**Hand-over after the customer visit: heavy-lift hexacopter frame**

The customer runs survey and supply flights for power-line crews. Two people drive out in a van, fly all day in any weather, and pack up in wet gloves. They want a six-rotor drone that carries 15 kg and travels folded. We would build 1,000 a year.

What they need:

- Payload 15 kg, hung underneath. The load is up to 240 mm wide and 280 mm high and must clear the ground.
- Full thrust at least twice the take-off weight, for gusts.
- Mass without batteries 13.1 kg, which gives 34 kg at take-off.
- Power from their own two battery packs: 210 x 95 x 70 mm each, 5.9 kg together, 44.4 V in series. Loaded hover on 4 kW.
- Landing pads limit the span over turning blades to 2.6 m.
- Folded, it goes through a 1,200 mm van opening and under a shelf at 700 mm, standing on its own gear.
- One person folds and opens it by hand, without tools or loose parts. Folded arms must stay put on a rough track.
- Rain and dust: IP65.
- A fully loaded landing at 1 m/s must leave no lasting bend.
- A damaged arm is changed at the depot, not returned to us.

Cost: the frame without propulsion, electronics and batteries should cost us no more than 900 euros in parts. They compare us with a cheaper frame that doesn't fold, so this matters.

On our side: we are a plastics moulder with a light metalworking shop. Our moulds draw side cores only along the main axes, and we make no carbon composite.

# The design

**What the loads come to**

At 34 kg each of six rotors holds 56 N in hover. Twice the weight asks for 111 N each, and I size the structure for 150 N, the full thrust of the rotor chosen below. The payload and packs weigh 205 N, and I take 3 g on their carrier.

**Rotors that fit the pad and the power**

With rotors 800 mm from the centre, neighbours also stand 800 mm apart. Propellers of 30 inches (762 mm) leave 38 mm between discs and span 2,362 mm. Blades of 32 inches (813 mm) would strike each other. With 28 inches, hover power rises by 30/28, to about 4.3 kW.

I buy the propulsion unit complete: motor, potted controller and a clamp for 40 mm tube. A rotor should give 150 N for 5.2 N m at 4,100 rpm; the motor peaks at 6 N m. At the 35.6 kg that the check below arrives at, it holds 58 N in hover and needs 5.2 x 58/150 = 2.0 N m against 2.5 N m rated. That is 540 W at the shaft and, at 80 % efficiency, 4.05 kW for six. There is no reducer. Thrust pulls on the lower of the two 12 x 24 x 6 mm bearings, with about a tenth of its static rating.

**Where the arms fold**

Unfolded, the motors alone span 1,688 mm, so the arms must fold. Folding them down beside the legs, from hinges as far out as those below, would leave the motors about 20 mm off the ground, where grass and stones reach them. I fold them sideways in a ring, each lying against the next.

A hinge at the hub's face would swing a 634 mm arm, and the folded motors would span more than 1,220 mm. I put the hinge plane 342 mm out, with the pin 11 mm inboard and 30 mm beside the tube's axis. A swing of 114 degrees brings the motors inside 1,090 mm. The blades fold back along the arms.

A sprung nylon fork at each hinge catches the neighbour's tube and is also its stop. By estimate it lets go at 16 to 30 N at the motor; a 1 g knock on the 1.15 kg there gives 11 N.

**A lock without play**

Full thrust bends the hinge with 150 N x 458 mm = 69 N m. With a side latch, the pin would share that load through a knuckle 31 mm high. There 0.1 mm of play becomes 1.5 mm at the rotor, and it grows with wear.

So each hinge half ends in a threaded half shell, and a sleeve on the outer tube screws over both. Two cones, which slope 1 in 6 and lie about 40 mm apart, wedge the shells onto the tube and take the moment as a couple of 1.7 kN. The sleeve cannot come off, because the motor closes the tube's end. An O-ring brakes it against vibration and holds it where it is parked.

The hinge halves are die-cast A380. The open half shell warps as it bends, and I estimate 125 MPa in it, too much for moist glass-filled nylon. The sleeve is a closed ring and can be nylon, with thread and cones turned after moulding, if its stress and creep when moist, still to be calculated, allow it.

**Two kinds of tube**

Both tubes are 40 x 2 mm, to suit the motor clamp. The outer one is bought in carbon, cut and drilled: 150 g against 261 g in aluminium, which saves 0.67 kg on six. Carbon inner tubes would save another 0.4 kg, but here the price decides. They are 6061-T6, which our shop saws, turns and drills. The worst section is at the first screw holes by the hinge: 78 N m over 1,450 mm3, or 54 MPa before the holes' own stress peaks. These may triple it, so fatigue there is still to be calculated.

**One moulding for six sockets**

A hub of plates and clamps would need a separate box to keep rain out. One PA6-GF30 moulding, with 3.2 mm walls, is both structure and box. Each socket takes up to 95 N m; what that does to moist nylon over time must be calculated before release.

Only two of the six sockets lie on an axis that our side cores can follow. I mould all six as open troughs closed by hoops, and bore them to 39.6 mm afterwards. Each tube's 39.5 mm end is held by two M4 screws from above.

An ASA canopy closes the top on a foam gasket, and a cover with an O-ring closes the bottom. Rubber collars seal the arm roots, and a membrane vent lets the barometer breathe.

**Legs that spring, and room for the load**

The arm plane is 525 mm up and the tray's underside 332 mm. The shelves that hold the tray leave 272 mm between them for the payload.

Four legs of 20 x 2 mm 7075-T6 tube lean 20 degrees and bend outward on landing. I estimate 220 to 250 MPa in them at 1 m/s. 6061-T6 guarantees only 240; 7075-T6 guarantees over 400, at a higher price. Rigid legs would pass the shock to the hub. The skids are 20 x 1.5 mm tube with rubber ends. The fittings are moulded nylon, alike on all four legs except for one battery plug holder.

The tray is 4 mm 7075-T6, laser-cut. With 615 N at its middle, the two 23 mm rails beside the inner strap slots see about 235 MPa. That would leave 6061-T6 little margin. A landing loads them harder, as checked below.

**Current and leads**

Hover draws 4,050/44.4 = 91 A. Six motors at peak torque draw 6 x 63 = 378 A. The battery contacts bear 200 A lasting and 400 A peak, and the flight controller limits the lasting current. There is no fuse in the rotor feeds, since a blown one would stop motors in the air.

Each arm's two power leads and one signal lead run inside the tubes. Across the open hinge a slit conduit guards them, and it slides in a flared plastic liner as the arm folds.

**Putting it together and changing an arm**

Threaded inserts, lamp, power board and bottom cover go into the hub first. Each arm is built complete on the bench, pushed through its root seal and screwed down. The leg frames follow, then tray, avionics, canopy and propellers. To change an arm, the depot takes off the canopy, pulls the signal plugs, lifts the avionics plate, which covers the power plugs, unplugs the arm's power leads, removes two screws and pulls the arm out.

**Check against the brief**

The changes to hinge, sleeve and tray that I call for below are not yet in the model that follows. All three hold up its release.

- Payload 15 kg: missed at the brief's 34 kg take-off mass; carried, by calculation, at 35.6 kg.
- Thrust: missed until the cast hinges are strengthened and proven for it, as set out below. The rotors give 900 N against 349 N, 2.6 times the weight by calculation, but only for a moment. The lasting 200 A allow about 1.7 times. To be tested.
- Mass without batteries: missed. I estimate 3.9 kg for the body and gear plus six arms of 1.8 kg, 14.7 kg in all. Take-off is then 35.6 kg; holding 34 kg limits the payload to 13.4 kg, and to a little less once the hinges and tray are strengthened. Carbon inner tubes would win back only 0.4 kg of the 1.6, so I ask the customer which of the two they can accept.
- Packs: met. They stand on edge, side by side: 140 mm wide in the 148 mm between the outer strap slots, and 95 mm high, with the lowest plug 117 mm above the tray.
- Hover on 4 kW: missed by 1 % at 35.6 kg, by calculation; to be tested. Less take-off mass helps: 34 kg would need 3.8 kW, if the assumed 80 % efficiency holds when measured.
- Span: met, 2,362 mm of the 2,600 allowed.
- Folded: met, within a 1,090 mm circle and 612 mm high, against 1,200 and 700.
- Payload room: met, 272 mm wide and 332 mm high for a load of 240 by 280.
- Folding by hand: missed until each sleeve has the catch described below, which holds it in flight. There are no tools or loose parts; the sleeve's grip and its catch are to be tested in wet gloves. There is an order to learn: blades first, then sleeves, and an arm goes home only once its neighbour has swung well in.
- Arms staying put on a rough track: to be tested. The weakest clip lets go at about 1.4 g; if the track gives more, its barbs must be deepened.
- IP65: to be tested. The propulsion unit's IPX7 covers neither dust nor jets, so I must ask its maker.
- Landing at 1 m/s: missed by the tray. By calculation the legs keep no bend, with 250 MPa at most against over 400, but they then push with about 0.7 kN each, or 8 g. That puts the tray's rails at 235 x 8/3 = 630 MPa, past their yield of about 470. The tray must be thickened or the landing softened, and hub and fittings calculated for the same shock; to be tested.
- Arm change at the depot: met.
- Price: not costed. The parts must be added up against the 900 euros before release. Aluminium inner tubes, moulded fittings and shared parts serve it.

Two more weak spots remain. The corners of the cast hinge reach an estimated 155 MPa at full thrust, close to the alloy's yield. A break there would bring the aircraft down, so the corners must be thickened and recalculated for repeated full thrust, at some cost in mass. The sleeve's O-ring also loses about half its squeeze when the nylon swells in the wet. Each hinge therefore needs a sprung catch that keeps the tightened sleeve from shaking loose in flight. It must hold at whatever angle the cones stop the sleeve, which shifts as they wear, and let go in a wet glove; its place, shape and force are still to be worked out. Both go on the test list.

design.py (build123d, millimetres) builds the pieces and their assembly, and ends with product, the parts list, where each made piece names the folder of its shop programs. Its other words: bodies: what moves as one, the first standing still; joins: how the copies of a body hold; joints: a tree, each at 0 in the pose drawn; stops: copies that meet at the end of a range; followers: pushed along until they touch; cables: drawn only; order: each copy with the way it comes from, and how far; show: about six seconds of the product at work; limbs: a latch, tab or flap that bends as part of its piece; carries: the load of its use; yearly: how many are made in a year; spec: the ratings, loads, sizes and flows of such a product; drives: what moves each axis; tools: tool points with their payload; balances: it walks, flies, swims or balances. Part 1 of 4:

FILE: design.py
import math
from functools import cache

from build123d import *


# Airframe. Heights on hub, arms and pods count from the plane of the arm tubes; the nose points to +y.
ARMS = 6
ARM_STEP = 360 / ARMS
ROTOR_R = 800
ARM_Z = 525
DRAFT = 0.6  # ribs, pins and seats
WALL_DRAFT = 1
DIE_DRAFT = 3  # cores of the die castings
SHUT_OFF = 5  # lean of the faces on which a mould's halves shut
FIT = 0.1  # play of a tube in a machined seat
LEAD_IN = 0.5
SNUG_M3, CROSS_HOLE, M3_CLEAR, M4_CLEAR, M5_CLEAR = 3.2, 3.3, 3.4, 4.5, 5.2
INSERT_M3, INSERT_M4 = (4, 5), (5.6, 8)  # heat-set inserts: hole, length

# Hub
RIM_Z, FLOOR_Z = 27, -38
HUB_WALL = 3.2
HUB_CORNER_R, HUB_FILLET, POCKET_R = HUB_WALL / 2, 1.2, HUB_WALL / 4  # where its walls meet; at floor and hoops; under the sockets, where more would make lumps
FACE_R = 166
SIDE_FACE, SLANT_FACE = 30, 24  # half widths of the faces that the arms leave
NOTCH, SHOULDER, END = (136, 65), (125, 113), (42, 165)
HUB_LEVELS = [(FLOOR_Z, 9, 10), (-24, 1, 5), (-10, 0.7, 0.7), (RIM_Z, 0, 0)]  # height, draw-in at the arm faces and between them
WELL_R, WELL_NOTCH = 99, (28, -12)  # central well; width and bottom of its cable notches
SPIGOT_D = 39.5  # the turned ends of an inner tube
SOCKET_D = SPIGOT_D + FIT
SOCKET_HALF, SOCKET_TOP, SOCKET_STOCK = 23.6, 31, 0.5
HOOPS_R, HOOP_T = (112, 125, 138, 151), 4.1  # the ribs that close each socket over its tube
ROOT_SCREWS_R, ROOT_BOSS_D = HOOPS_R[::2], 10.8
BULKHEAD, RIB = 3.8, 2.9  # rib roots
POSTS = [(sx * x, sy * y) for x, y in ((40, 141), (121.5, 71)) for sx in (1, -1) for sy in (1, -1)]
POST_Z, POST_D, POST_CORE_D = 20, 11, 6.6
POST_KEY = 6  # the two posts in the nose stand higher, so that the canopy seats one way only
POST_TOPS = [(x, y, POST_Z + POST_KEY * (y == POSTS[0][1])) for x, y in POSTS]
SPOKES = (30, 150, 210, 330)  # ribs between the sockets
GRILLE_SLOTS, GRILLE_PITCH, GRILLE_W, GRILLE_TOP, GRILLE_DEPTH = 6, 10.6, 5, -12, 1.8
WINDOW, WINDOW_R, WINDOW_Z, TAIL_LEAN = (35, 18), 6, 15.5, 1.05
HATCH_D, COVER_D, COVER_T, COVER_LIP, COVER_SCREW_R = 96, 128, 3, 4, 58
COVER_RING = (101, 2)  # O-ring
INLET_Y, INLET_FLANGE, INLET_SCREW_X = 19, (60, 30, 5), 25  # the battery socket
JACK_AT, JACK_D, JACK_RING = (34, -14), 8, (8, 1)  # the compass socket
VENT_Y, VENT_D, VENT_SPOKE, MEMBRANE = -20, 36, 2, (45, 0.3)  # the barometer follows the air outside within a second
BOARD_Z, BOARD_T, BOARD_R = -20, 2, 60
STANDOFF_R, STANDOFF_L, STANDOFF_STUD = 60, 60, 6

# Canopy: at each y the crown's height, the ridge and the valley beside it (x, z), and the heights at SKIRT_X
CANOPY_ROWS = [
    (-180, 29, (70, 27), (92, 22), 18, 12),
    (-141, 54, (73, 50), (96, 37), 30, 22),
    (-100, 73, (77, 67), (102, 45), 37, 28),
    (-55, 84, (82, 77), (108, 52), 43, 33),
    (0, 87, (87, 79), (113, 56), 48, 37),
    (55, 83, (91, 74), (116, 56), 50, 40),
    (100, 72, (92, 63), (116, 53), 48, 38),
    (141, 54, (91, 50), (114, 46), 42, 34),
    (180, 32, (89, 30), (112, 28), 26, 22),
]
SKIRT_X, FLANK_STATIONS = (138, 180), [0, 16, 32, 57, 99]
CANOPY_WALL, CANOPY_DRAFT, CANOPY_EDGE_R, RIDGE_R = 2.2, 2, 2.5, 5
GASKET_T, GASKET_GAP, GASKET_EDGES = 3, 2, (0.1, 4.6)  # closed-cell EPDM
SKIRT_Z = RIM_Z + GASKET_GAP
VISOR_T, VISOR_Z, VISOR_HALF = 2.2, 0, (50, 62)
CANOPY_FILLET = CANOPY_WALL / 2
# The far screws lie 293 apart in two mouldings, so each floats 0.5 either way: its head in the well, its waist in a hole that
# the head's O-ring still covers, and its thread in a recess under that hole.
CANOPY_WELL_D, CANOPY_WELL_DRAFT = 6.5, 0.5  # the wells take an M3 head and its float
CANOPY_SCREW_L, SCREW_WAIST_D = 12, 2.2
CANOPY_RECESS, CANOPY_WELL_FLOOR = (4.2, 5), 7.5  # diameter and depth; the head's seat over the post

# Arm
TUBE_D = 40
TUBE_WALL = 2
TUBE_R = TUBE_D / 2
ROOT_R = WELL_R
SEAL_D, SEAL_L = 47, 7
SEAL_GRIP, SEAL_LEAN = 0.7, 1  # stretch over the tube; lean of the hub's face, which the rubber takes up
SOCKET_MOUTH = 0.8
GROMMET_L, GROMMET_GRIP, GROMMET_SLIT, GROMMET_LEAD_IN = 5, 1.2, 1, 1.6
GROMMET_FLANGE, GROMMET_SEAT = 1.2, 1  # the flange lies squeezed between a tube's end and its socket's floor
ARM_LEADS = [(4.5, 4.3), (4.5, -4.3), (2.5, 0)]  # plus, minus and signal: diameter, and place along a grommet's slit
RIVET_NUT_D, RIVET_NUT_HEAD, RIVET_NUT_L, RIVET_NUT_TOP = 6, 7.4, 8.5, 19.3  # M4, sunk below the tube's face
HINGE_R = 342  # the hinge's sizes count from its flange face
PIVOT = (-11, -30)
FOLD = 114
SLEEVE_D, SLEEVE_L, TUBE_STOP = 45, 76, -5
SLEEVE_SCREWS_X, SLEEVE_SCREW_HOLE = (-63, -34), 4.3
SLEEVE_BLEND_D, SLEEVE_BLEND_X = 50, (-16, -13)  # the collar between sleeve and flange
GUSSET_Z, GUSSET_T, GUSSET_REACH = 9, 2.6, (-25, 33)
PAD_Z, SCREW_PAD_D, MIDDLE_PAD_D = 23, 8.4, 12
CABLE_BORE = 32
FORK_Z, FORK_BACK, FORK_Y, FORK_WALL = 17, -27, -39, 2.5
FORK_CELL_H, FORK_CELL_PITCH, KNUCKLE_CELL_H, KNUCKLE_CELL_PITCH = 6.2, 8.8, 3.2, 6
PIN_D, PIN_HOLE, PIN_CORE_D, WASHER_T, SHIM_T = 6, 6.1, 5.5, 1.6, 0.5
PIN_L, PIN_THREAD, PIN_HEAD = 45, (5, 9.5), (10, 4.5, 3)  # shoulder screw; its nut sets the friction
KNUCKLE_Z, KNUCKLE_R = FORK_Z - WASHER_T, 6.5
EAR_Z, EAR_BACK, EAR_Y = 18, -11, 40
LEAD, THREAD_D, THREAD_DEPTH, FLANK, BACKLASH = 5, 48, 1.5, 30, 0.3  # trapezoidal lock thread
THREAD_R, CORE_R = THREAD_D / 2, THREAD_D / 2 - THREAD_DEPTH
THREAD_L, CONE_X, CONE_R = 36, (42, 48), (22.4, 21.4)
ROOT_CONE_X, ROOT_CONE_R = (0, 6.6), (25.5, 24.4)  # 1 in 6 like the other; it thickens the shells where they bend most
SHELL_START, SHELL_L, SPLIT = 0.3, 54, 0.5
NOSE_FILLET, SHELL_CHAMFER = 4, 2.5  # where the fixed shell leaves its flange; the moving shell's corners, which clear it
KNUCKLE_FILLET, GUSSET_FILLET = 3, 2  # where the moving shell leaves its knuckle, and behind its root plate
LOCK_L, LOCK_D, LOCK_END_D, LOCK_GRIP_L, LOCK_BAND_L = 61.5, 53, 48, 42.5, 7
LOCK_GAP = 2.4  # travel in hand: the cones take up 0.4 a side before the sleeve meets the flange
LOCK_FLUTES, FLUTE_H = 30, 0.6
LOCK_THREAD_L, LOCK_NECK_X, THREAD_GAP = 29, 55, 0.25
LOCK_RING, LOCK_RING_Z, LOCK_RING_GROOVE = (39.5, 1.5), 58, (42.3, 2)  # O-ring that brakes the sleeve on the tube; its groove
LOCK_TURNS, LOCK_PARK = 10, 110  # turns that take the sleeve clear of the fixed half shell; how far back it is parked
LINER_D, LINER_BORE, LINER_L, LINER_WALL = TUBE_D - 2 * TUBE_WALL - 0.2, 26, 44, 2.2
LINER_FLANGE, LINER_LIP, LINER_INSERT = 1, (30.6, 4), (4, 4)
TUBE_START = SHELL_START + LINER_FLANGE
SHELL_SCREWS_X, SHELL_SCREW_SEAT = (12, 38), 22.2
CLIP_Y, CLIP_T, CLIP_BOLT_X = 28, 11, -4.4
CLIP_NUT_POCKET = (5.7, 1.5)  # flats and depth
CLIP_STATIONS, CLIP_BLEND_R = (5, 14, 27, 51), 12  # where the clip's outline turns
CLIP_L, CLIP_WAIST, JAW_T = 78, 15, 4.4
JAW_TAPER_X, JAW_TIP_T = (58, 70), 2.1
JAW_ROOT, JAW_BELLY = (32, 9), (40, 16)  # corners of a jaw's inner edge
CLIP_TONGUE, TONGUE_SLOT = (43, 6), (30.5, 2.8)  # the stop between the jaws, and the slot that cores it: reach and half height
JAW_BARB, BARB_LAND, BARB_FLANK, BARB_LEAD = 2.4, 1, 35, 30  # the barbs run along the folded tube

# Pod and propeller; x counts outward from the rotor axis
POD_D, POD_BOTTOM, POD_TOP, POD_STEP, MOTOR_TOP = 88, -13, 11, 0.6, 44
POD_WALL = 3
CLAMP_X, SOCKET_X, TUBE_END, POD_SOCKET_R = -92, -72, -50, 23
CLAMP_SCREWS = [(x, y) for x in (-87, -77.5) for y in (25.2, -25.2)]
CLAMP_HALF, CLAMP_BLOCK_END, CAP_Z = 29, -58, (0.5, 3)
NECK_BLEND_R, NECK_GROOVE_X, NECK_POCKET = 22, (-60, -57), ((-57, -46), (22, 30), (-10.5, -1))
CAP_RIBS_X, CAP_RIB = (-91, -82.25, -73.5), (2, 1.2)  # width and height
POD_RING, POD_RING_Z = (79.5, 1.5), -10.6  # O-ring round the pod's cover
BELL_GROOVES_Z, BELL_GROOVE = (35.6, 37.8, 40), (0.8, 0.6)  # heights; width and depth
INDEX_SCREW_X = -62
STATOR_D, STATOR_Z, STATOR_H, SLOTS, POLES = 81, 17, 20, 36, 40
YOKE_R, TOOTH_W, TOWER_R = (26, 29.5), 2.6, 15
FLUX_RING_T, SHAFT_GRIP = 1.7, 0.02  # the steel behind the magnets; the shaft's oversize in the bell
SHAFT_D, BEARING, BEARINGS_Z = 12, (12, 24, 6), (14, 29)  # bearings 6901
PHASE_LEADS, PHASE_LEAD_D = [(33, -6), (33.5, 0), (33, 6)], 2.5  # sealed in by the controller's potting
STATOR_SCREWS = [(sx * 9.5, sy * 16.5) for sx in (1, -1) for sy in (1, -1)]
POD_COVER_SCREWS = [(sx * 25, sy * 25) for sx in (1, -1) for sy in (1, -1)]
CONTROLLER_Z, CONTROLLER_TOP = -9, -7.4
PROP_D, PROP_PITCH, BLADE_BOLT_R, PROP_SCREW_XY = 762, 279.4, 35, 12  # 30 x 11 inch
PROP_BASE_T, PROP_BOSS_H, ROOT_T, ROOT_HALF, STRAP_T = 6, 10, 7, 10, 4
BLADE_WASHER_T, WAVE_WASHER_T, WAVE_WASHER_ROOM = 1, 0.5, 0.6
BUSH_D, BUSH_SPIGOT = 8, 1.5  # each blade turns on a bush that is let into base and strap
BLADE_Z = MOTOR_TOP + PROP_BOSS_H + BLADE_WASHER_T + ROOT_T / 2
STRAP_Z = BLADE_Z + ROOT_T / 2 + BLADE_WASHER_T + WAVE_WASHER_ROOM
BLADE_L = PROP_D / 2 - BLADE_BOLT_R
BLADE_FOLD, ROOT_SHOULDER, ROOT_POINT = 95, 12, 40
PROP_WINDOW, PROP_WINDOW_PITCH = (13, 11), 30
# distance from the bolt, reach of the leading and the trailing edge, thickness, and the share of the full pitch and camber
BLADE_ROOT_ROWS = [(12, 9, 9, 5, 0), (23, 15, 14, 5.5, 0.12), (36, 21.5, 20.5, 5.5, 0.35), (54, 25.5, 28.5, 5.5, 0.6), (77, 26, 34, 5.5, 0.87), (100, 25, 33.5, 5.2, 1)]
BLADE_ROWS = [BLADE_ROOT_ROWS[-1], (140, 22.5, 29.5, 4.6, 1), (180, 20, 26, 4, 1), (260, 16, 19.5, 3, 1), (BLADE_L - 5, 12, 13.5, 2, 1)]
BLADE_TIP_ROW = (BLADE_L, 8.5, 11, 1.4, 1)
BLADE_CAMBER, TOP_RPM = 0.06, 4100  # a rotor then lifts 150 N, and takes 5.2 N m

# Landing gear; heights along a leg count from the skid's axis
LEG_D, LEG_LEAN, LEG_Y = 20, 20, 67
LEG_WALL, SKID_WALL = 2, 1.5
LEG_PLAY = 0.2  # of drawn tube in seats and collars
SKID_X, SKID_L = 287, 490
CAP_D, CAP_L, CAP_END, CAP_TAPER_L, CAP_GROOVES_Z = 30, 60, 5, 28, (31, 45)
CAP_GRIP = 0.4
LEG_TOP = (ARM_Z + FLOOR_Z - CAP_D / 2) / math.cos(math.radians(LEG_LEAN))
LEG_START, LEG_SHORT = 14.5, 10
FITTING_D, FITTING_PAD = 25, 13
TEE_L, TEE_H, TEE_BOLT_Z = 36, 38, 27
LEG_SOCKET_L, LEG_SOCKET_BOLT, FLANGE_T = 40, 28, 4
FOOT_SCREWS = [(x, sy * y) for x, y in ((85, 15), (109, 21)) for sy in (1, -1)]  # from the hub's centre and from the leg
COLLAR_D, SLIT, LUG_T, LUG_L, LUG_H, LUG_BOLT_X = 26, 2, 4.4, 20, 11, 15.5
LOWER_BRACE_Z, BRACE_H, BEAM_H, BEAM_W, BRACE_CELLS = 133, 26, 18, 12, 4
TRAY_Z, TRAY_HALF, TRAY_CORNER = -189, (125, 112), 13
TRAY_T = 4  # the rails beside the strap slots carry the payload at 3 g
TRAY_BOLT_X, TRAY_EAR_W = 144, 16
TRAY_EAR_X = 150
STRAP_SLOTS_X, STRAP_SLOT = (50, 80), (178, 12)
SMALL_SLOTS_X, SMALL_SLOTS_Y, SMALL_SLOT = (15, 105), 48, (34, 4.5)
END_SLOT_Y, END_SLOT = 84, (31, 10)
TRAY_CLAMP_H, SHELF_W, SHELF_T = 20, 18, 4
HOLDER_TURN, HOLDER_H, PLUG = 105, 14, (38, 18, 36)

# Avionics
PLATE_Z, PLATE_T = BOARD_Z + BOARD_T + STANDOFF_L, 2
DECK_Z = PLATE_Z + PLATE_T
PLATE_OUTLINE, PLATE_CORNER_R = [(30, 110), (40, 100), (40, 48), (60, 36)], 6
ARM_SOCKET_R, XT90, XT90_PINS, XT90_HOLE = 40, (10.5, 21, 20), [(0, 5.5), (0, -5.5)], 5.5
OUTLET_AT, XT30, XT30_PINS, XT30_HOLE = (0, -48), (10.2, 5.2, 10), [(2.5, 0), (-2.5, 0)], 2.7
BATTERY_PINS, BATTERY_HOLE, BATTERY_LEAD_D = [(10, 0), (-10, 0)], 8, 10
PACK_VOLTS, PEAK_AMPS = 44.4, 63  # each arm draws so much at peak torque
PLUG_GRIP, SOCKET_WALL, PLUG_TIGHT = 8, 0.8, 0.04
CONTROLLER, PAD_T = (50, 72, 16), 2
MODULE, MODULE_AT = (28, 44, 13), (20, -80)
RECEIVER_D, RECEIVER_H, RECEIVER_Y = 48, 14, 88
COMPASS_D, COMPASS_Z = 15.5, (20, 80)  # in the foot of the rear right leg, half a metre from the power leads
LAMP = (30, 8, 14)
SIGNAL_PLUG, SIGNAL_PLUG_IN = (8, 4, 9), 4

ON_BASE = (Align.CENTER, Align.CENTER, Align.MIN)
HANGING = (Align.CENTER, Align.CENTER, Align.MAX)
Z_TO_X = Rot(0, 90, 0)


def sin(angle):
    return math.sin(math.radians(angle))


def cos(angle):
    return math.cos(math.radians(angle))


def tan(angle):
    return math.tan(math.radians(angle))


def level(z):
    return Plane.XY.offset(z)


def side(y):
    """A sketch plane at y with x and z as its axes; it faces -y."""
    return Plane.XZ.offset(-y)


def four_ways(quarter):
    """A closed outline from its first quarter, which runs anticlockwise."""
    half = [*quarter, *[(-x, y) for x, y in reversed(quarter)]]
    return [*half, *[(-x, -y) for x, y in half]]


def flat(points, z=0):
    return Face(Wire.make_polygon([(x, y, z) for x, y in points]))


def turned(profile):
    """A body of revolution about z from (radius, height) corners."""
    with BuildPart() as body:
        with BuildSketch(Plane.XZ):
            Polygon(*profile, align=None)
        revolve(axis=Axis.Z)
    return body.part


def peg(d, start, end, draft=DRAFT):
    """A boss or core pin on z, d across at start, that narrows towards end."""
    return turned([(0, start), (d / 2, start), (d / 2 - abs(end - start) * tan(draft), end), (0, end)])


def waisted(d, low, high, draft=DRAFT):
    """A hole that two core pins form; it is d across where they meet, at z = 0."""
    return turned([(0, low), (d / 2 - low * tan(draft), low), (d / 2, 0), (d / 2 + high * tan(draft), high), (0, high)])


def lead_in(d, mouth, way, size=LEAD_IN):
    """The chamfer at the mouth of a bore on z, which runs that way; it reaches on into the stock that is left for reaming."""
    return turned([(0, mouth), (d / 2 + size, mouth), (d / 2 - 0.7, mouth + way * (size + 0.7)), (0, mouth + way * (size + 0.7))])


def ring(outer_d, inner_d, low, high):
    return turned([(inner_d / 2, low), (outer_d / 2, low), (outer_d / 2, high), (inner_d / 2, high)])


def block(x, y, z):
    """A box between two values on each axis."""
    return Solid.make_box(*(abs(b - a) for a, b in (x, y, z)), Plane((min(x), min(y), min(z))))


def drawn(plane, corners, depth, draft=DRAFT, both=False):
    """A polygon drawn out of its plane with draft."""
    with BuildPart() as body:
        with BuildSketch(plane):
            Polygon(*corners, align=None)
        extrude(amount=depth, dir=plane.z_dir, taper=draft, both=both)
    return body.part


def span(u, v):
    """The corners of a rectangle between two values on each axis."""
    (u0, u1), (v0, v1) = sorted(u), sorted(v)
    return [(u0, v0), (u1, v0), (u1, v1), (u0, v1)]


# ---------------------------------------------------------------- hub and canopy

def hub_outline(at_arms=0, between=None, nose=0):
    """The hub's plan, with its corners drawn in towards the centre; the nose's four may stand out."""
    between = at_arms if between is None else between
    slant = [(FACE_R * cos(ARM_STEP) + way * SLANT_FACE * sin(ARM_STEP), FACE_R * sin(ARM_STEP) - way * SLANT_FACE * cos(ARM_STEP)) for way in (1, -1)]
    corners = four_ways([(FACE_R, SIDE_FACE), NOTCH, SHOULDER, *slant, END])
    quarter = [at_arms, between, between, at_arms, at_arms, between]
    pulls = [pull - nose * (y > slant[0][1]) for pull, (x, y) in zip((quarter + quarter[::-1]) * 2, corners)]
    return [(x * (1 - pull / math.hypot(x, y)), y * (1 - pull / math.hypot(x, y))) for pull, (x, y) in zip(pulls, corners)]


@cache
def hub_body(depth=0):
    """The hub's outer body, or what lies so deep inside it."""
    return Solid.make_loft([flat(hub_outline(a + depth, b + depth), z + depth * (z == FLOOR_Z)).outer_wire() for z, a, b in HUB_LEVELS], ruled=True)


TAIL_WALL = Plane((0, -END[1] + (RIM_Z - WINDOW_Z) * tan(TAIL_LEAN), WINDOW_Z), x_dir=(1, 0, 0), z_dir=(0, -cos(TAIL_LEAN), -sin(TAIL_LEAN)))
FEET = [(sx * x, sy * LEG_Y + y) for sx in (1, -1) for sy in (1, -1) for x, y in FOOT_SCREWS]
COVER_SCREWS, STANDOFFS = ([(r * cos(start + k * ARM_STEP), r * sin(start + k * ARM_STEP)) for k in range(ARMS)] for r, start in ((COVER_SCREW_R, 0), (STANDOFF_R, 30)))
*SOCKET_BAYS, MOUTH_BAY = zip([WELL_R + BULKHEAD / 2, *[r + HOOP_T / 2 for r in HOOPS_R]], [*[r - HOOP_T / 2 for r in HOOPS_R], FACE_R - HUB_WALL - 1.5])


RIB_FOOT, HUB_FLOOR = FLOOR_Z + 1, FLOOR_Z + HUB_WALL  # ribs and bosses have their full width at RIB_FOOT
TROUGH_R = SOCKET_D / 2 - SOCKET_STOCK
INNER_LEVELS = [(HUB_FLOOR, *HUB_LEVELS[0][1:]), *HUB_LEVELS[1:]]


def inner_outline(z):
    """The plan inside the hub's wall at a height."""
    (low, *under), (high, *over) = next(pair for pair in zip(INNER_LEVELS, INNER_LEVELS[1:]) if z <= pair[1][0])
    return hub_outline(*[HUB_WALL + a + (b - a) * (z - low) / (high - low) for a, b in zip(under, over)])


def wall_face(n):
    """The outer wall up to its n-th corner, as a line a x + b y = c at each height."""
    def line(z):
        corners = inner_outline(z)
        (x0, y0), (x1, y1) = corners[n - 1], corners[n]
        return y1 - y0, x0 - x1, x0 * y1 - x1 * y0
    return line


def rib_face(angle, reach):
    """The same for a drafted face that a room meets so far from the centre, going at that angle."""
    return lambda z: (cos(angle), sin(angle), reach + (z - RIB_FOOT) * tan(DRAFT))


def hub_room(faces, heights):
    """The room between these faces, with round corners and a fillet at the floor."""
    sections = []
    for z in heights:
        lines = [face(z) for face in faces]
        plan = flat([((c * e - b * f) / (a * e - b * d), (a * f - c * d) / (a * e - b * d)) for (a, b, c), (d, e, f) in zip(lines, lines[1:] + lines[:1])], z)
        sections.append(plan.fillet_2d(HUB_CORNER_R, plan.vertices()).outer_wire())
    with BuildPart() as room:
        add(Solid.make_loft(sections, ruled=True))
        if heights[0] == HUB_FLOOR:
            fillet(room.faces().sort_by(Axis.Z)[0].edges(), HUB_FILLET)
    return room.part


def hub_rooms():
    """The central well and the rooms between the sockets; ribs part these up to the posts' height"""
    well, left, right = ([rib_face(k * ARM_STEP + turn, -reach) for k in range(3)] for turn, reach in ((180, WELL_R + BULKHEAD / 2), (-90, SOCKET_HALF), (90, SOCKET_HALF)))
    wall, rib_y = [wall_face(n) for n in range(8)], POSTS[0][1]
    under, over = [*[z for z, *_ in INNER_LEVELS[:-1]], POST_Z], [POST_Z, RIM_Z]
    quarter = [hub_room([well[0], left[0], *wall[:3], rib_face(SPOKES[0] + 90, -RIB / 2)], under),
               hub_room([rib_face(SPOKES[0] - 90, -RIB / 2), *wall[2:4], right[1], well[1]], under),
               hub_room([well[1], left[1], rib_face(90, rib_y - RIB / 2), rib_face(180, -RIB / 2)], [HUB_FLOOR, POST_Z]),
               hub_room([well[0], left[0], *wall[:4], right[1], well[1]], over)]
    half = [*quarter, *[room.mirror(Plane.YZ) for room in quarter],
            hub_room([rib_face(-90, -rib_y - RIB / 2), left[1], *wall[5:], right[2]], under),
            hub_room([well[1], left[1], *wall[5:], right[2], well[2]], over)]
    middle = hub_room([rib_face(k * ARM_STEP, WELL_R - BULKHEAD / 2) for k in range(ARMS)], [HUB_FLOOR, RIM_Z])
    return [middle, *half, *[Rot(0, 0, 180) * room for room in half]]


def socket_top():
    """What stands over the rim of a socket on x."""
    top = drawn(level(RIB_FOOT), span((WELL_R - BULKHEAD / 2, HOOPS_R[-1] + HOOP_T / 2), (-SOCKET_HALF, SOCKET_HALF)), SOCKET_TOP - RIB_FOOT)
    return top.split(level(RIM_Z), Keep.TOP)


def round_core(plane, corners, depth, radius):
    """A rectangular core that widens as it leaves its plane, with round corners."""
    with BuildPart() as core:
        add(drawn(plane, corners, depth, -DRAFT))
        fillet(core.edges().filter_by(lambda edge: abs((edge % 0).Z) > 0.9), radius)
    return core.part


def socket_rooms():
    """They leave a trough on x that hoops close over the tube, with stock for boring; the pockets core it from below, so that the floor stays shut"""
    low, half, (width, bottom) = -TROUGH_R - 1, SOCKET_HALF - HUB_WALL, WELL_NOTCH
    across = TROUGH_R + low * tan(DRAFT)
    with BuildPart() as trough:
        add([Z_TO_X * peg(2 * TROUGH_R + 0.2, WELL_R, FACE_R, 0), block((WELL_R, FACE_R), (-SOCKET_HALF, SOCKET_HALF), (0, SOCKET_TOP + 1))])
        with Locations(*[(r, 0) for r in ROOT_SCREWS_R]):
            add(peg(ROOT_BOSS_D, RIB_FOOT, SOCKET_TOP + 1), mode=Mode.SUBTRACT)
    with BuildPart() as bays:
        add([round_core(level(low), span(bay, (-across, across)), SOCKET_TOP - low, HUB_FILLET) for bay in SOCKET_BAYS])
        add(trough.part, mode=Mode.INTERSECT)
    with BuildPart() as mouth:
        add(round_core(level(RIB_FOOT), span(MOUTH_BAY, (-TROUGH_R, TROUGH_R)), SOCKET_TOP - RIB_FOOT, HUB_CORNER_R))
        add(hub_body(HUB_WALL), mode=Mode.INTERSECT)
    pocket_bays, skin = [(near - POCKET_R / 2, far + POCKET_R / 2) for near, far in SOCKET_BAYS], SOCKET_D / 2 + HUB_WALL
    with BuildPart() as under_trough:  # its fillets run out into the pockets' drafted faces
        with BuildSketch() as section:
            for near, far in pocket_bays:
                Polygon(*[(x + way * r * tan(DRAFT) + way * 0.05, r) for x, way, r in ((near, -1, skin), (far, 1, skin), (far, 1, 2 * skin), (near, -1, 2 * skin))], align=None)
            fillet(section.vertices().group_by(Axis.Y)[0], HUB_FILLET)
        revolve(axis=Axis.X)
    with BuildPart() as pockets:
        add([round_core(level(0).reverse(), span(bay, (-half, half)), -FLOOR_Z, POCKET_R) for bay in pocket_bays])
        add(under_trough.part, mode=Mode.INTERSECT)
    with BuildPart() as notch:
        with BuildSketch(Plane.YZ.offset(WELL_R - 4)) as outline:
            Polygon((-width / 2, bottom), (width / 2, bottom), (width / 2 + 1, SOCKET_TOP + 1), (-width / 2 - 1, SOCKET_TOP + 1), align=None)
            fillet(outline.vertices().group_by(Axis.Y)[0], HUB_CORNER_R)
        extrude(amount=8)
    with BuildPart() as rooms:
        add([bays.part, mouth.part, pockets.part, notch.part])
        with Locations(*[(r, 0) for r in ROOT_SCREWS_R]):
            add(peg(M4_CLEAR + 0.3, SOCKET_TOP, 2 - TROUGH_R))
    return rooms.part


def hub_boss(d, top):
    """A boss with a fillet at its foot, which is sunk a little into the floor."""
    with BuildPart() as boss:
        add([peg(d, RIB_FOOT, top), peg(d + 2 * HUB_FILLET + 0.4, RIB_FOOT, HUB_FLOOR - 0.05, 0)])
        fillet(boss.edges().filter_by(GeomType.CIRCLE).group_by(Axis.Z)[1].sort_by(SortBy.RADIUS)[0], HUB_FILLET)
    return boss.part


def hub_bosses():
    with BuildPart() as bosses:
        for x, y, top in POST_TOPS:
            add(Pos(x, y) * peg(POST_D, RIB_FOOT, top))
        with Locations(*FEET):
            add(hub_boss(2 * INSERT_M4[0], FLOOR_Z + INSERT_M4[1] + 5))
        with Locations(*COVER_SCREWS):
            add(hub_boss(2 * INSERT_M3[0], FLOOR_Z + INSERT_M3[1] + 4))
        with Locations(*STANDOFFS):
            add(hub_boss(2 * INSERT_M3[0] + 1, BOARD_Z))
        add(hub_body(HUB_WALL / 2), mode=Mode.INTERSECT)
    return bosses.part


@cache
def hub_moulding():
    """The hub as it leaves the mould, before its sockets are bored."""
    rooms, top, cores, bosses = hub_rooms(), socket_top(), socket_rooms(), hub_bosses()
    with BuildPart() as hub:
        add(hub_body())
        add(rooms, mode=Mode.SUBTRACT)
        add(bosses)
        with PolarLocations(0, ARMS):
            add(top)
            add(cores, mode=Mode.SUBTRACT)
        # grille in nose and tail
        face = [(END[1] - between * END[1] / math.hypot(*END) - GRILLE_DEPTH, z) for z, _, between in HUB_LEVELS[:3]]
        with BuildPart(mode=Mode.PRIVATE) as slot:
            add(drawn(level(FLOOR_Z), span((-GRILLE_W / 2, GRILLE_W / 2), (face[0][0] - 2, END[1] + 2)), GRILLE_TOP - FLOOR_Z))
            add(drawn(Plane.YZ.offset(-GRILLE_W), [(END[1] + 3, FLOOR_Z), (END[1] + 3, face[2][1]), *face[::-1]], 2 * GRILLE_W, 0), mode=Mode.INTERSECT)
        with PolarLocations(0, 2), GridLocations(GRILLE_PITCH, 0, GRILLE_SLOTS, 1):
            add(slot.part, mode=Mode.SUBTRACT)
        # lamp window and bottom hatch
        with BuildSketch(TAIL_WALL.offset(1)):
            RectangleRounded(*WINDOW, WINDOW_R)
        extrude(amount=-HUB_WALL - 2, mode=Mode.SUBTRACT)
        add(peg(HATCH_D, FLOOR_Z, FLOOR_Z + HUB_WALL + 1), mode=Mode.SUBTRACT)
        # insert holes; the tall bosses are cored from below
        tall = [*[(*post, POST_CORE_D) for post in POST_TOPS], *[(*place, BOARD_Z, INSERT_M3[0] + 0.5) for place in STANDOFFS]]
        add([Pos(x, y) * peg(INSERT_M3[0], top, top - INSERT_M3[1] - 2, 0) for x, y, top, _ in tall], mode=Mode.SUBTRACT)
        add([Pos(x, y) * peg(core_d, FLOOR_Z, top - INSERT_M3[1] - 4) for x, y, top, core_d in tall], mode=Mode.SUBTRACT)
        for places, (d, length) in ((FEET, INSERT_M4), (COVER_SCREWS, INSERT_M3)):
            with Locations(*places):
                add(peg(d, FLOOR_Z, FLOOR_Z + length + 2, 0), mode=Mode.SUBTRACT)
    return hub.part


def make_hub():
    moulding, depth = hub_moulding(), FACE_R - ROOT_R
    with BuildPart() as hub:
        add(moulding)
        with PolarLocations(ROOT_R, ARMS):  # bored, as side cores draw only along the main axes
            add(Z_TO_X * peg(SOCKET_D, 0, depth + 1, 0), mode=Mode.SUBTRACT)
            add(Z_TO_X * lead_in(SOCKET_D, depth, -1, SOCKET_MOUTH), mode=Mode.SUBTRACT)
    return hub.part


@cache
def canopy_body(depth=0):
    """The canopy's outer body, or what lies so deep inside it."""
    sections = []
    for y, crown, (ridge_x, ridge_z), (valley_x, valley_z), shoulder, edge in CANOPY_ROWS:
        def points(corners, way=1):
            return [Vector(way * x, y, z - depth) for x, z in corners]

        ridge = (ridge_x - 0.35 * depth, ridge_z)
        flank = [ridge, ((ridge_x + valley_x) / 2 - 0.6 * depth, 0.4 * ridge_z + 0.6 * valley_z), (valley_x - 0.3 * depth, valley_z), (SKIRT_X[0], shoulder), (SKIRT_X[1], edge)]
        top = Edge.make_spline(points([(-ridge[0], ridge_z), (0, crown), ridge]), parameters=[-1, 0, 1])
        left, right = (Edge.make_spline(points(flank, way), parameters=FLANK_STATIONS) for way in (-1, 1))
        base = [right @ 1, Vector(SKIRT_X[1], y, VISOR_Z - 10), Vector(-SKIRT_X[1], y, VISOR_Z - 10), left @ 1]
        sections.append(Wire([left, top, right, *[Edge.make_line(a, b) for a, b in zip(base, base[1:])]]))
    nose = VISOR_T * max(1 - depth / CANOPY_WALL, 0)
    skirt = [flat(hub_outline(depth + (z - SKIRT_Z) * tan(CANOPY_DRAFT), nose=nose), z).outer_wire() for z in (VISOR_Z, 100)]
    with BuildPart() as body:
        add(Solid.make_loft(sections))
        add(Solid.make_loft(skirt, ruled=True), mode=Mode.INTERSECT)
        if depth in (0, CANOPY_WALL):
            roof = body.faces().filter_by(lambda face: face.normal_at().Z > 0.3)
            ridges = roof.sort_by(Axis.Z)[-1].edges().sort_by(SortBy.LENGTH)[-2:]
            fillet(ridges, RIDGE_R - depth)
            roof = body.faces().filter_by(lambda face: face.normal_at().Z > 0.3)
            walls = body.faces().filter_by(lambda face: abs(face.normal_at().Z) < 0.1)
            fillet([edge for edge in roof.edges() if edge in walls.edges()], CANOPY_FILLET if depth else CANOPY_EDGE_R)
    return body.part


def visor_zone():
    """Where the canopy comes down over the hub's nose."""
    low, high = VISOR_HALF
    return drawn(side(FACE_R + 60), [(-low, VISOR_Z), (low, VISOR_Z), (high, SKIRT_Z), (-high, SKIRT_Z)], 100, 0)


def make_canopy():
    outside, skin, room = canopy_body(), canopy_body(CANOPY_WALL / 2), canopy_body(CANOPY_WALL)
    crown = max(row[1] for row in CANOPY_ROWS)
    with BuildPart() as bosses:
        with Locations(*POST_TOPS):
            add(peg(CANOPY_WELL_D + 3.3, 0, crown, -DRAFT))
        add(skin, mode=Mode.INTERSECT)
    with BuildPart() as behind_visor:
        add(Solid.make_loft([flat(hub_outline(-0.2 - (SKIRT_Z - z) * tan(CANOPY_DRAFT)), z).outer_wire() for z in (VISOR_Z - 1, SKIRT_Z)], ruled=True))
        fillet(behind_visor.edges().group_by(Axis.Z)[-1], CANOPY_FILLET)
    with BuildPart() as below:
        add(block((-200, 200), (-200, 200), (VISOR_Z - 1, SKIRT_Z)))
        add(visor_zone(), mode=Mode.SUBTRACT)
        add(behind_visor.part)
    with BuildPart() as canopy:
        add(outside)
        add(below.part, mode=Mode.SUBTRACT)
        add(room, mode=Mode.SUBTRACT)
        add(bosses.part)
        fillet([edge for edge in canopy.faces().filter_by(GeomType.CONE).edges() if edge.geom_type == GeomType.BSPLINE], CANOPY_FILLET)
        with Locations(*POST_TOPS):
            add(peg(CANOPY_WELL_D, CANOPY_WELL_FLOOR, crown, -CANOPY_WELL_DRAFT), mode=Mode.SUBTRACT)
            add(peg(SNUG_M3, 0, CANOPY_WELL_FLOOR, 0) + peg(CANOPY_RECESS[0], 0, CANOPY_RECESS[1]), mode=Mode.SUBTRACT)
    return canopy.part


def make_canopy_gasket():
    with BuildPart() as gasket:
        with BuildSketch():
            Polygon(*hub_outline(GASKET_EDGES[0]), align=None)
            Polygon(*hub_outline(GASKET_EDGES[1]), align=None, mode=Mode.SUBTRACT)
        extrude(amount=GASKET_T)
    return gasket.part


WINDOW_SEAT, WINDOW_FLANGE_T = HUB_WALL * END[1] / math.hypot(*END) + 0.05, 1.5


def make_lamp_window():
    (width, height), lap = WINDOW, 2
    with BuildPart() as window:
        with BuildSketch():
            RectangleRounded(width + 2 * lap, height + 2 * lap, WINDOW_R + lap)
        extrude(amount=-WINDOW_FLANGE_T)
        with BuildSketch():
            RectangleRounded(width - 0.4, height - 0.4, WINDOW_R - 0.2)
        extrude(amount=WINDOW_SEAT + 0.5, taper=2)
        with BuildSketch(level(-WINDOW_FLANGE_T)):
            RectangleRounded(width - 4.5, height - 4.5, WINDOW_R - 2)
        extrude(amount=WINDOW_SEAT, taper=2, mode=Mode.SUBTRACT)
        fillet(window.edges(Select.LAST).group_by(Axis.Z)[-1], 0.8)
    return window.part


INLET_SCREWS, INLET_BOSS_D = [(way * INLET_SCREW_X, 0) for way in (1, -1)], 6
INLET_HOLE = span(*[(-size / 2 - 0.4, size / 2 + 0.4) for size in PLUG[:2]])
INLET_OUTLINE = four_ways([(INLET_FLANGE[0] / 2, INLET_FLANGE[1] / 2 - 5), (INLET_FLANGE[0] / 2 - 5, INLET_FLANGE[1] / 2)])


def make_bottom_cover():
    ring_d, cord = COVER_RING
    with BuildPart() as cover:
        add(peg(COVER_D, 0, -COVER_T, WALL_DRAFT))
        add(peg(HATCH_D - 0.5, 0, COVER_LIP, 3))
        add(peg(HATCH_D - 4.5, 0, COVER_LIP, -3), mode=Mode.SUBTRACT)
        fillet(cover.edges(Select.LAST).filter_by(GeomType.CIRCLE).sort_by(SortBy.RADIUS)[0], 1)
        add(ring(ring_d + 2.7 * cord, ring_d, -0.75 * cord, 0), mode=Mode.SUBTRACT)
        fillet(cover.edges(Select.LAST).group_by(Axis.Z)[0], 0.4)
        with Locations(*COVER_SCREWS):
            Hole(M3_CLEAR / 2)
        with Locations((0, INLET_Y)), Locations(*INLET_SCREWS):
            Hole(M3_CLEAR / 2)
        with Locations(JACK_AT):
            Hole(JACK_D / 2 + 0.15)
            add(peg(JACK_RING[0] + 2.6 * JACK_RING[1], 0, -0.75 * JACK_RING[1], 0), mode=Mode.SUBTRACT)
        with BuildSketch():
            with Locations((0, VENT_Y)):
                Circle(VENT_D / 2)
                Circle(2 * VENT_SPOKE, mode=Mode.SUBTRACT)
                for turn in (45, -45):
                    Rectangle(VENT_D + 1, VENT_SPOKE, rotation=turn, mode=Mode.SUBTRACT)
            with Locations((0, INLET_Y)):
                Polygon(*INLET_HOLE, align=None)
        extrude(amount=-COVER_T, mode=Mode.SUBTRACT)
    return cover.part


def make_socket_gasket():
    with BuildPart() as gasket:
        with BuildSketch():
            Polygon(*INLET_OUTLINE, align=None)
            Polygon(*INLET_HOLE, align=None, mode=Mode.SUBTRACT)
            with Locations(*INLET_SCREWS):
                Circle(INLET_BOSS_D / 2, mode=Mode.SUBTRACT)
        extrude(amount=GASKET_T)
    return gasket.part


def make_power_board():
    with BuildPart() as board:
        with BuildSketch():
            RegularPolygon(BOARD_R, ARMS, major_radius=False, rotation=30)
            with Locations(*STANDOFFS):
                Circle(1.6, mode=Mode.SUBTRACT)
            with PolarLocations(ARM_SOCKET_R, ARMS), Locations(*XT90_PINS):
                Circle(XT90_HOLE / 2, mode=Mode.SUBTRACT)
            with Locations(OUTLET_AT), Locations(*XT30_PINS):
                Circle(XT30_HOLE / 2, mode=Mode.SUBTRACT)
            with Locations((0, INLET_Y)), Locations(*BATTERY_PINS):
                Circle(BATTERY_HOLE / 2, mode=Mode.SUBTRACT)
        extrude(amount=BOARD_T)
    return board.part


def make_avionics_plate():  # on six standoffs it rings well above the blades' 140 Hz
    with BuildPart() as plate:
        with BuildSketch() as outline:
            Polygon(*four_ways(PLATE_OUTLINE[::-1]), align=None)
            fillet(outline.vertices(), PLATE_CORNER_R)
        extrude(amount=PLATE_T)
        with Locations(*STANDOFFS):
            Hole(M3_CLEAR / 2)
    return plate.part


# ---------------------------------------------------------------- arm

INNER_TUBE_L = HINGE_R + TUBE_STOP - GROMMET_SEAT - ROOT_R
OUTER_TUBE_L = ROTOR_R + TUBE_END - GROMMET_SEAT - HINGE_R - TUBE_START
SPIGOTS_L = (FACE_R - ROOT_R + 0.5, SLEEVE_L + TUBE_STOP - GROMMET_SEAT + 0.5)  # at the hub and at the hinge
ROUND_THE_TUBE = [Rot(90 * k, 0, 0) for k in range(4)]
# places on the inner tube's axis whose z points out through a rivet nut
RIVET_NUTS = [*[Pos(r - ROOT_R, 0) for r in ROOT_SCREWS_R], *[Pos(HINGE_R + x - ROOT_R, 0) * turn for turn in ROUND_THE_TUBE for x in SLEEVE_SCREWS_X]]

# where the neighbouring arm lies when it is folded, seen from this hinge
NEXT_HINGE = Pos(-HINGE_R, 0) * Rot(0, 0, ARM_STEP) * Pos(HINGE_R, 0)
FOLDED_TUBE = NEXT_HINGE * Pos(*PIVOT) * Rot(0, 0, -FOLD) * Pos(-PIVOT[0], -PIVOT[1]) * Z_TO_X


def folded_tube_x(y):
    """Where the folded neighbour's axis crosses the line y."""
    return FOLDED_TUBE.position.X + (y - FOLDED_TUBE.position.Y) / tan(ARM_STEP - FOLD)


def make_inner_tube():
    """Drawn tube; both ends are turned to fit their sockets"""
    spigot, bore, (root, hinge) = SPIGOT_D / 2, TUBE_R - TUBE_WALL, SPIGOTS_L
    sink, rise = (RIVET_NUT_HEAD - RIVET_NUT_D) / 2, TUBE_R + 1 - RIVET_NUT_TOP
    with BuildPart() as tube:
        add(Z_TO_X * turned([(bore, 0), (spigot - LEAD_IN, 0), (spigot, LEAD_IN), (spigot, root), (TUBE_R, root + 1), (TUBE_R, INNER_TUBE_L - hinge - 1),
                             (spigot, INNER_TUBE_L - hinge), (spigot, INNER_TUBE_L - LEAD_IN), (spigot - LEAD_IN, INNER_TUBE_L), (bore, INNER_TUBE_L)]))
        with Locations(*RIVET_NUTS), Locations((0, 0, RIVET_NUT_TOP)):
            add(turned([(0, -4), (RIVET_NUT_D / 2, -4), (RIVET_NUT_D / 2, -sink), (RIVET_NUT_HEAD / 2 + rise, rise), (0, rise)]), mode=Mode.SUBTRACT)
    return tube.part


def make_outer_tube():
    """Roll-wrapped carbon tube, which its maker grinds, cuts and drills."""
    with BuildPart() as tube:
        add(Z_TO_X * ring(TUBE_D, TUBE_D - 2 * TUBE_WALL, 0, OUTER_TUBE_L))
        with Locations(*[Pos(x - TUBE_START, 0) * Rot(90, 0, 0) for x in SHELL_SCREWS_X]):
            Cylinder(M3_CLEAR / 2, TUBE_D, align=ON_BASE, mode=Mode.SUBTRACT)
        with Locations((ROTOR_R + INDEX_SCREW_X - HINGE_R - TUBE_START, 0)):
            Cylinder(SNUG_M3 / 2, TUBE_D, align=HANGING, mode=Mode.SUBTRACT)
    return tube.part


LINER_SEATS = [Pos(0, 0.5 - LINER_D / 2, x - TUBE_START) * Rot(90, 0, 0) for x in SHELL_SCREWS_X]

def tube_liner_bore():
    """It flares towards the hinge, where the leads bend."""
    throat, (lip_d, lip_l) = LINER_BORE / 2, LINER_LIP
    mouth = -LINER_FLANGE - lip_l
    with BuildPart() as bore:
        with BuildSketch(Plane.XZ):
            with BuildLine():
                Polyline((throat, 0), (throat + LINER_L * tan(DRAFT), LINER_L), (0, LINER_L), (0, mouth), (lip_d / 2 - 0.6, mouth))
                TangentArc((throat, 0), (lip_d / 2 - 0.6, mouth), tangent=(sin(DIE_DRAFT), -cos(DIE_DRAFT)))
            make_face()
        revolve(axis=Axis.Z)
    return bore.part


def make_tube_liner():
    """A ribbed bush that carries the shell screws' inserts, and whose lip keeps the leads off the metal edges"""
    bore, outer, body, (lip_d, lip_l) = tube_liner_bore(), LINER_D / 2, LINER_BORE / 2 + LINER_WALL, LINER_LIP
    with BuildPart() as liner:
        add(turned([(0, -LINER_FLANGE - lip_l), (lip_d / 2, -LINER_FLANGE - lip_l), (lip_d / 2 + lip_l * tan(WALL_DRAFT), -LINER_FLANGE), (TUBE_R - 0.2, -LINER_FLANGE),
                    (TUBE_R - 0.2, -0.05), (outer, 0), (outer, 1.2), (body, 1.6), (body + LINER_L * tan(DRAFT), LINER_L), (0, LINER_L)]))
        ribs_z = [seat.position.Z for seat in LINER_SEATS]
        with Locations(*[(0, 0, z) for z in (*ribs_z, sum(ribs_z) / 2)]):
            add(turned([(0, -1.6), (outer - LEAD_IN, -1), (outer, -0.9), (outer, 0.4), (outer - LEAD_IN, 1), (0, 1.6)]))
        with Locations(*LINER_SEATS):
            add(peg(2 * LINER_INSERT[0], 0, -LINER_INSERT[1] - 1, -DIE_DRAFT))
            add(peg(2 * LINER_INSERT[0], 0, 1, -DIE_DRAFT), mode=Mode.SUBTRACT)
            add(peg(LINER_INSERT[0], 0, -LINER_INSERT[1] - 2, 0), mode=Mode.SUBTRACT)
        add(bore, mode=Mode.SUBTRACT)
    return liner.part


def make_root_seal():
    """A collar that is bonded to the hub; the arm's tube is pushed through it."""
    outer, inner = SEAL_D / 2, TUBE_R - SEAL_GRIP
    with BuildPart() as seal:
        add(turned([(inner, 0), (outer, 0), (outer - 0.3, SEAL_L), (TUBE_R + 0.3, SEAL_L), (inner, SEAL_L - 2)]))
        fillet(seal.edges().filter_by(GeomType.CIRCLE).group_by(Axis.Z)[-1].sort_by(SortBy.RADIUS)[-1], 1)
    return seal.part


def make_cable_grommet():
    """The leads are pushed in sideways through its slit, so that their plugs need not pass it; the tube squeezes the slit shut"""
    outer, wall = TUBE_R - TUBE_WALL + GROMMET_GRIP, 2.4
    with BuildPart() as pocket:
        add(peg(2 * (outer - wall), GROMMET_L, wall - GROMMET_FLANGE, DIE_DRAFT))
        split(bisect_by=Plane.YZ.offset(2 * wall), keep=Keep.TOP)
    with BuildPart() as grommet:
        add(turned([(0, -GROMMET_FLANGE), (SPIGOT_D / 2 - 0.2, -GROMMET_FLANGE), (SPIGOT_D / 2 - 0.2, 0), (outer, 0), (outer, GROMMET_L - GROMMET_LEAD_IN),
                    (outer - GROMMET_LEAD_IN, GROMMET_L), (0, GROMMET_L)]))
        with PolarLocations(0, 2):
            add(pocket.part, mode=Mode.SUBTRACT)
        add(drawn(level(-GROMMET_FLANGE), span((-GROMMET_SLIT / 2, GROMMET_SLIT / 2), (ARM_LEADS[1][1], TUBE_R)), GROMMET_FLANGE + GROMMET_L, -DRAFT), mode=Mode.SUBTRACT)
        with BuildSketch(level(-GROMMET_FLANGE)):  # the leads' holes are round once the slit is shut
            for d, y in ARM_LEADS:
                with Locations((0, y)):
                    SlotOverall(d + GROMMET_SLIT, d)
        extrude(amount=GROMMET_FLANGE + GROMMET_L, mode=Mode.SUBTRACT)
    return grommet.part


def groove_width(r, inside):
    """The width of the lock thread's groove at radius r."""
    return (LEAD + BACKLASH) / 2 + 2 * (r - (THREAD_R + CORE_R) / 2) * tan(FLANK) * (-1 if inside else 1)


def thread_grooves(root, mouth, inside, start, turns):
    """Single turns of the right-handed lock thread's groove, on z."""
    corners = [(r, way * groove_width(r, inside) / 2) for r, way in ((root, -1), (mouth, -1), (mouth, 1), (root, 1))]
    section = Face(Wire.make_polygon([(r, 0, z) for r, z in corners]))
    turn = Solid.sweep(section, Wire([Edge.make_helix(LEAD, LEAD, root)]), is_frenet=True)
    return [Pos(0, 0, start + k * LEAD) * turn for k in range(turns)]


@cache
def threaded_shell(length):
    """Both half shells of the hinge as one tube on x, with a cone at each end of its thread; the thread is flattened where they part."""
    bore = TUBE_R + FIT
    end = [(CONE_R[1], length)] if length > CONE_X[1] else []
    with BuildPart() as shell:
        add(turned([(bore, -1), (CONE_R[0], -1), (CONE_R[0], 0.6), (THREAD_R, 2.2), (THREAD_R, THREAD_L - 1.6), (CONE_R[0], THREAD_L), *zip(CONE_R, CONE_X), *end, (bore, length)]))
        for groove in thread_grooves(CORE_R, THREAD_R + 0.3, False, -LEAD, THREAD_L // LEAD + 2):
            add(groove, mode=Mode.SUBTRACT)
    with BuildPart() as flattened:
        add(Z_TO_X * shell.part)
        add(drawn(side(0), span((-5, length + 5), (-CORE_R + 0.2, CORE_R - 0.2)), THREAD_R + 1, 2, both=True), mode=Mode.INTERSECT)
        add(Z_TO_X * turned([(CORE_R - 0.8, -1), (ROOT_CONE_R[0], -1), *zip(ROOT_CONE_R, ROOT_CONE_X), (CORE_R - 0.8, ROOT_CONE_X[1] + 2.4)]))
    return flattened.part


LUG_PLAN = [(EAR_BACK, 0), (FORK_BACK, -TUBE_R)]  # the slanted back of the fork
# corners and depth of the pockets in each face of the fork and the ears
LUG_POCKETS = [(span((-9, -2.5), (-22, -9.5)), 3), ([(-11, -9.5), (-11, -22), (-24, -22), (-24, -20.5), (-15, -9.5)], 3),
               (span((-24.5, -19), (-29, -23.8)), 4), (span((-24.5, -19), (-36.5, -31)), 4), (span((-8.5, -2.5), (9.5, 26)), 2.3)]
CLIP_BOLT = (CLIP_BOLT_X, CLIP_Y + CLIP_T / 2)
EAR_WEB = 2.5
CLIP_ROOT_X = EAR_BACK + EAR_WEB + 0.15


def four_high(pitch):
    return Locations(*[(0, 0, (k - 1.5) * pitch) for k in range(4)])


def fixed_half_core():
    """The room for the inner tube, with stock for boring, and the cable bore beyond it."""
    return Z_TO_X * (peg(SOCKET_D - 0.6, -SLEEVE_L, TUBE_STOP - 0.3, DRAFT) + lead_in(SOCKET_D, -SLEEVE_L, 1) + peg(CABLE_BORE, TUBE_STOP - 1, 1, 2))


@cache
def fixed_half_moulding():
    """The fixed hinge half as it leaves the die, with stock in its bore."""
    nose, outer = threaded_shell(CONE_X[1]), SLEEVE_D / 2
    with BuildPart() as fork:
        add(drawn(side(0), span((FORK_BACK, 0), (-PAD_Z - 1, PAD_Z + 1)), -FORK_Y))
        (near_x, _), (far_x, far_y) = LUG_PLAN
        add(drawn(level(0), [(2, 1), (near_x + 0.5, 1), (far_x - 1.9, far_y - 2), (far_x - 1.9, FORK_Y - 2), (2, FORK_Y - 2)], PAD_Z, WALL_DRAFT, both=True), mode=Mode.INTERSECT)
        gap = FORK_Z + (PIVOT[1] - FORK_Y + PIN_D) * tan(DRAFT)
        add(drawn(side(FORK_Y).reverse(), span((PIVOT[0] - KNUCKLE_R - 1.5, 2), (-gap, gap)), -FORK_Y), mode=Mode.SUBTRACT)
        with four_high(FORK_CELL_PITCH):
            add(drawn(side(FORK_Y).reverse(), span((FORK_BACK + FORK_WALL, PIVOT[0]), (-FORK_CELL_H / 2, FORK_CELL_H / 2)), far_y + 0.5 - FORK_Y), mode=Mode.SUBTRACT)
    with BuildPart() as ears:
        add(drawn(side(0).reverse(), span((EAR_BACK, 0), (-PAD_Z - 1, PAD_Z + 1)), EAR_Y))
        add(block((EAR_BACK - 1, 1), (0, EAR_Y), (-PAD_Z, PAD_Z)), mode=Mode.INTERSECT)
        gap = EAR_Z + (EAR_Y - CLIP_Y) * tan(DRAFT)
        add(drawn(side(EAR_Y), span((EAR_BACK + EAR_WEB - (EAR_Y - CLIP_Y) * tan(DRAFT), 2), (-gap, gap)), EAR_Y), mode=Mode.SUBTRACT)
    with BuildPart() as blend:
        add(Z_TO_X * turned([(0, SLEEVE_BLEND_X[0]), (outer, SLEEVE_BLEND_X[0]), (SLEEVE_BLEND_D / 2, SLEEVE_BLEND_X[1]), (SLEEVE_BLEND_D / 2, EAR_BACK + 1), (0, EAR_BACK + 1)]))
        add(block((-SLEEVE_L, 0), (0, EAR_Y), (-PAD_Z, PAD_Z)), mode=Mode.INTERSECT)
    with BuildPart() as gusset:
        reach_x, reach_y = GUSSET_REACH
        add(drawn(side(CABLE_BORE / 2).reverse(), span((reach_x, EAR_BACK + 1), (-GUSSET_T / 2, GUSSET_T / 2)), reach_y - CABLE_BORE / 2, 1.5))
        add(drawn(level(-GUSSET_T), [(reach_x, 0), (reach_x, TUBE_R), (EAR_BACK + 1, reach_y), (EAR_BACK + 1, 0)], 2 * GUSSET_T, 0), mode=Mode.INTERSECT)
    with BuildPart() as recess:  # the flange face leans, for draft
        add(Z_TO_X * peg(TUBE_D + 2 * FIT, -2, 2, 0))
        add(block((-2, 2), (FORK_Y - 1, 0), (-PAD_Z - 1, PAD_Z + 1)))
        add(drawn(level(-30), [(-0.5 + y * tan(DRAFT), y) for y in (-50, 50)] + [(3, 50), (3, -50)], 60, 0), mode=Mode.INTERSECT)
    with BuildPart() as foot:  # rounds an edge of the nose into the flange
        reach = NOSE_FILLET - 0.6
        add(drawn(side(0), span((-2, reach), (TUBE_R + FIT, PAD_Z)), NOSE_FILLET, DIE_DRAFT))
        with Locations((reach, -NOSE_FILLET)):
            Cylinder(NOSE_FILLET, 2 * PAD_Z, mode=Mode.SUBTRACT)
    with BuildPart() as half:
        add(Z_TO_X * turned([(0, -SLEEVE_L), (outer - 0.4, -SLEEVE_L), (outer, 0.4 - SLEEVE_L), (outer, -0.3), (0, -0.3)]))
        add([fork.part, ears.part, blend.part])
        with Locations((0, 0, GUSSET_Z), (0, 0, -GUSSET_Z)):
            add(gusset.part)
        with Locations(*[(x, 0) for x in SLEEVE_SCREWS_X]), Locations(*ROUND_THE_TUBE[:2]):
            Cylinder(SCREW_PAD_D / 2, 2 * PAD_Z)
        with Locations((sum(SLEEVE_SCREWS_X) / 2, 0)):
            Cylinder(MIDDLE_PAD_D / 2, 2 * PAD_Z)
        add(recess.part, mode=Mode.SUBTRACT)
        add(drawn(side(-outer - 1).reverse(), span((TUBE_STOP - 0.4, 2), (-FORK_Z + 0.2, FORK_Z - 0.2)), outer - 4), mode=Mode.SUBTRACT)
        add(nose & block((-2, SHELL_L), (0, 30), (-30, 30)))
        add([foot.part, foot.part.mirror(Plane.XY)])
        add(FOLDED_TUBE * peg(TUBE_D + 3, 0, OUTER_TUBE_L, 0), mode=Mode.SUBTRACT)  # room for the folded neighbour
        add(fixed_half_core(), mode=Mode.SUBTRACT)
        for corners, depth in LUG_POCKETS:
            pocket = drawn(level(PAD_Z - depth), corners, depth, -2)
            add([pocket, pocket.mirror(Plane.XY)], mode=Mode.SUBTRACT)
        with Locations(*[(x, 0) for x in SLEEVE_SCREWS_X]), Locations(*ROUND_THE_TUBE):
            add(peg(SLEEVE_SCREW_HOLE, TUBE_R - TUBE_WALL, PAD_Z, -1.5), mode=Mode.SUBTRACT)
        with Locations(CLIP_BOLT):
            Cylinder(M3_CLEAR / 2, 2 * PAD_Z, mode=Mode.SUBTRACT)
        with BuildSketch(level(-PAD_Z)), Locations(CLIP_BOLT):
            RegularPolygon(CLIP_NUT_POCKET[0] / 2, 6, major_radius=False, rotation=30)
        extrude(amount=CLIP_NUT_POCKET[1], mode=Mode.SUBTRACT)
        with Locations(PIVOT):
            Cylinder(PIN_CORE_D / 2, 2 * PAD_Z, mode=Mode.SUBTRACT)
            add(lead_in(PIN_HOLE, PAD_Z, -1), mode=Mode.SUBTRACT)
    return half.part


def make_fixed_half():
    moulding = fixed_half_moulding()
    with BuildPart() as half:
        add(moulding)
        add(Z_TO_X * peg(SOCKET_D, -SLEEVE_L, TUBE_STOP, 0), mode=Mode.SUBTRACT)
        with Locations(PIVOT):
            Cylinder(PIN_HOLE / 2, 2 * PAD_Z, mode=Mode.SUBTRACT)
    return half.part


ROOT_PLATE_X, ROOT_PLATE_Y, ROOT_PLATE_END = (-4, 0.2), -20, -15
SHELL_CORNER = [(SHELL_START + SHELL_CHAMFER, -SPLIT), (SHELL_START, -SPLIT - SHELL_CHAMFER)]
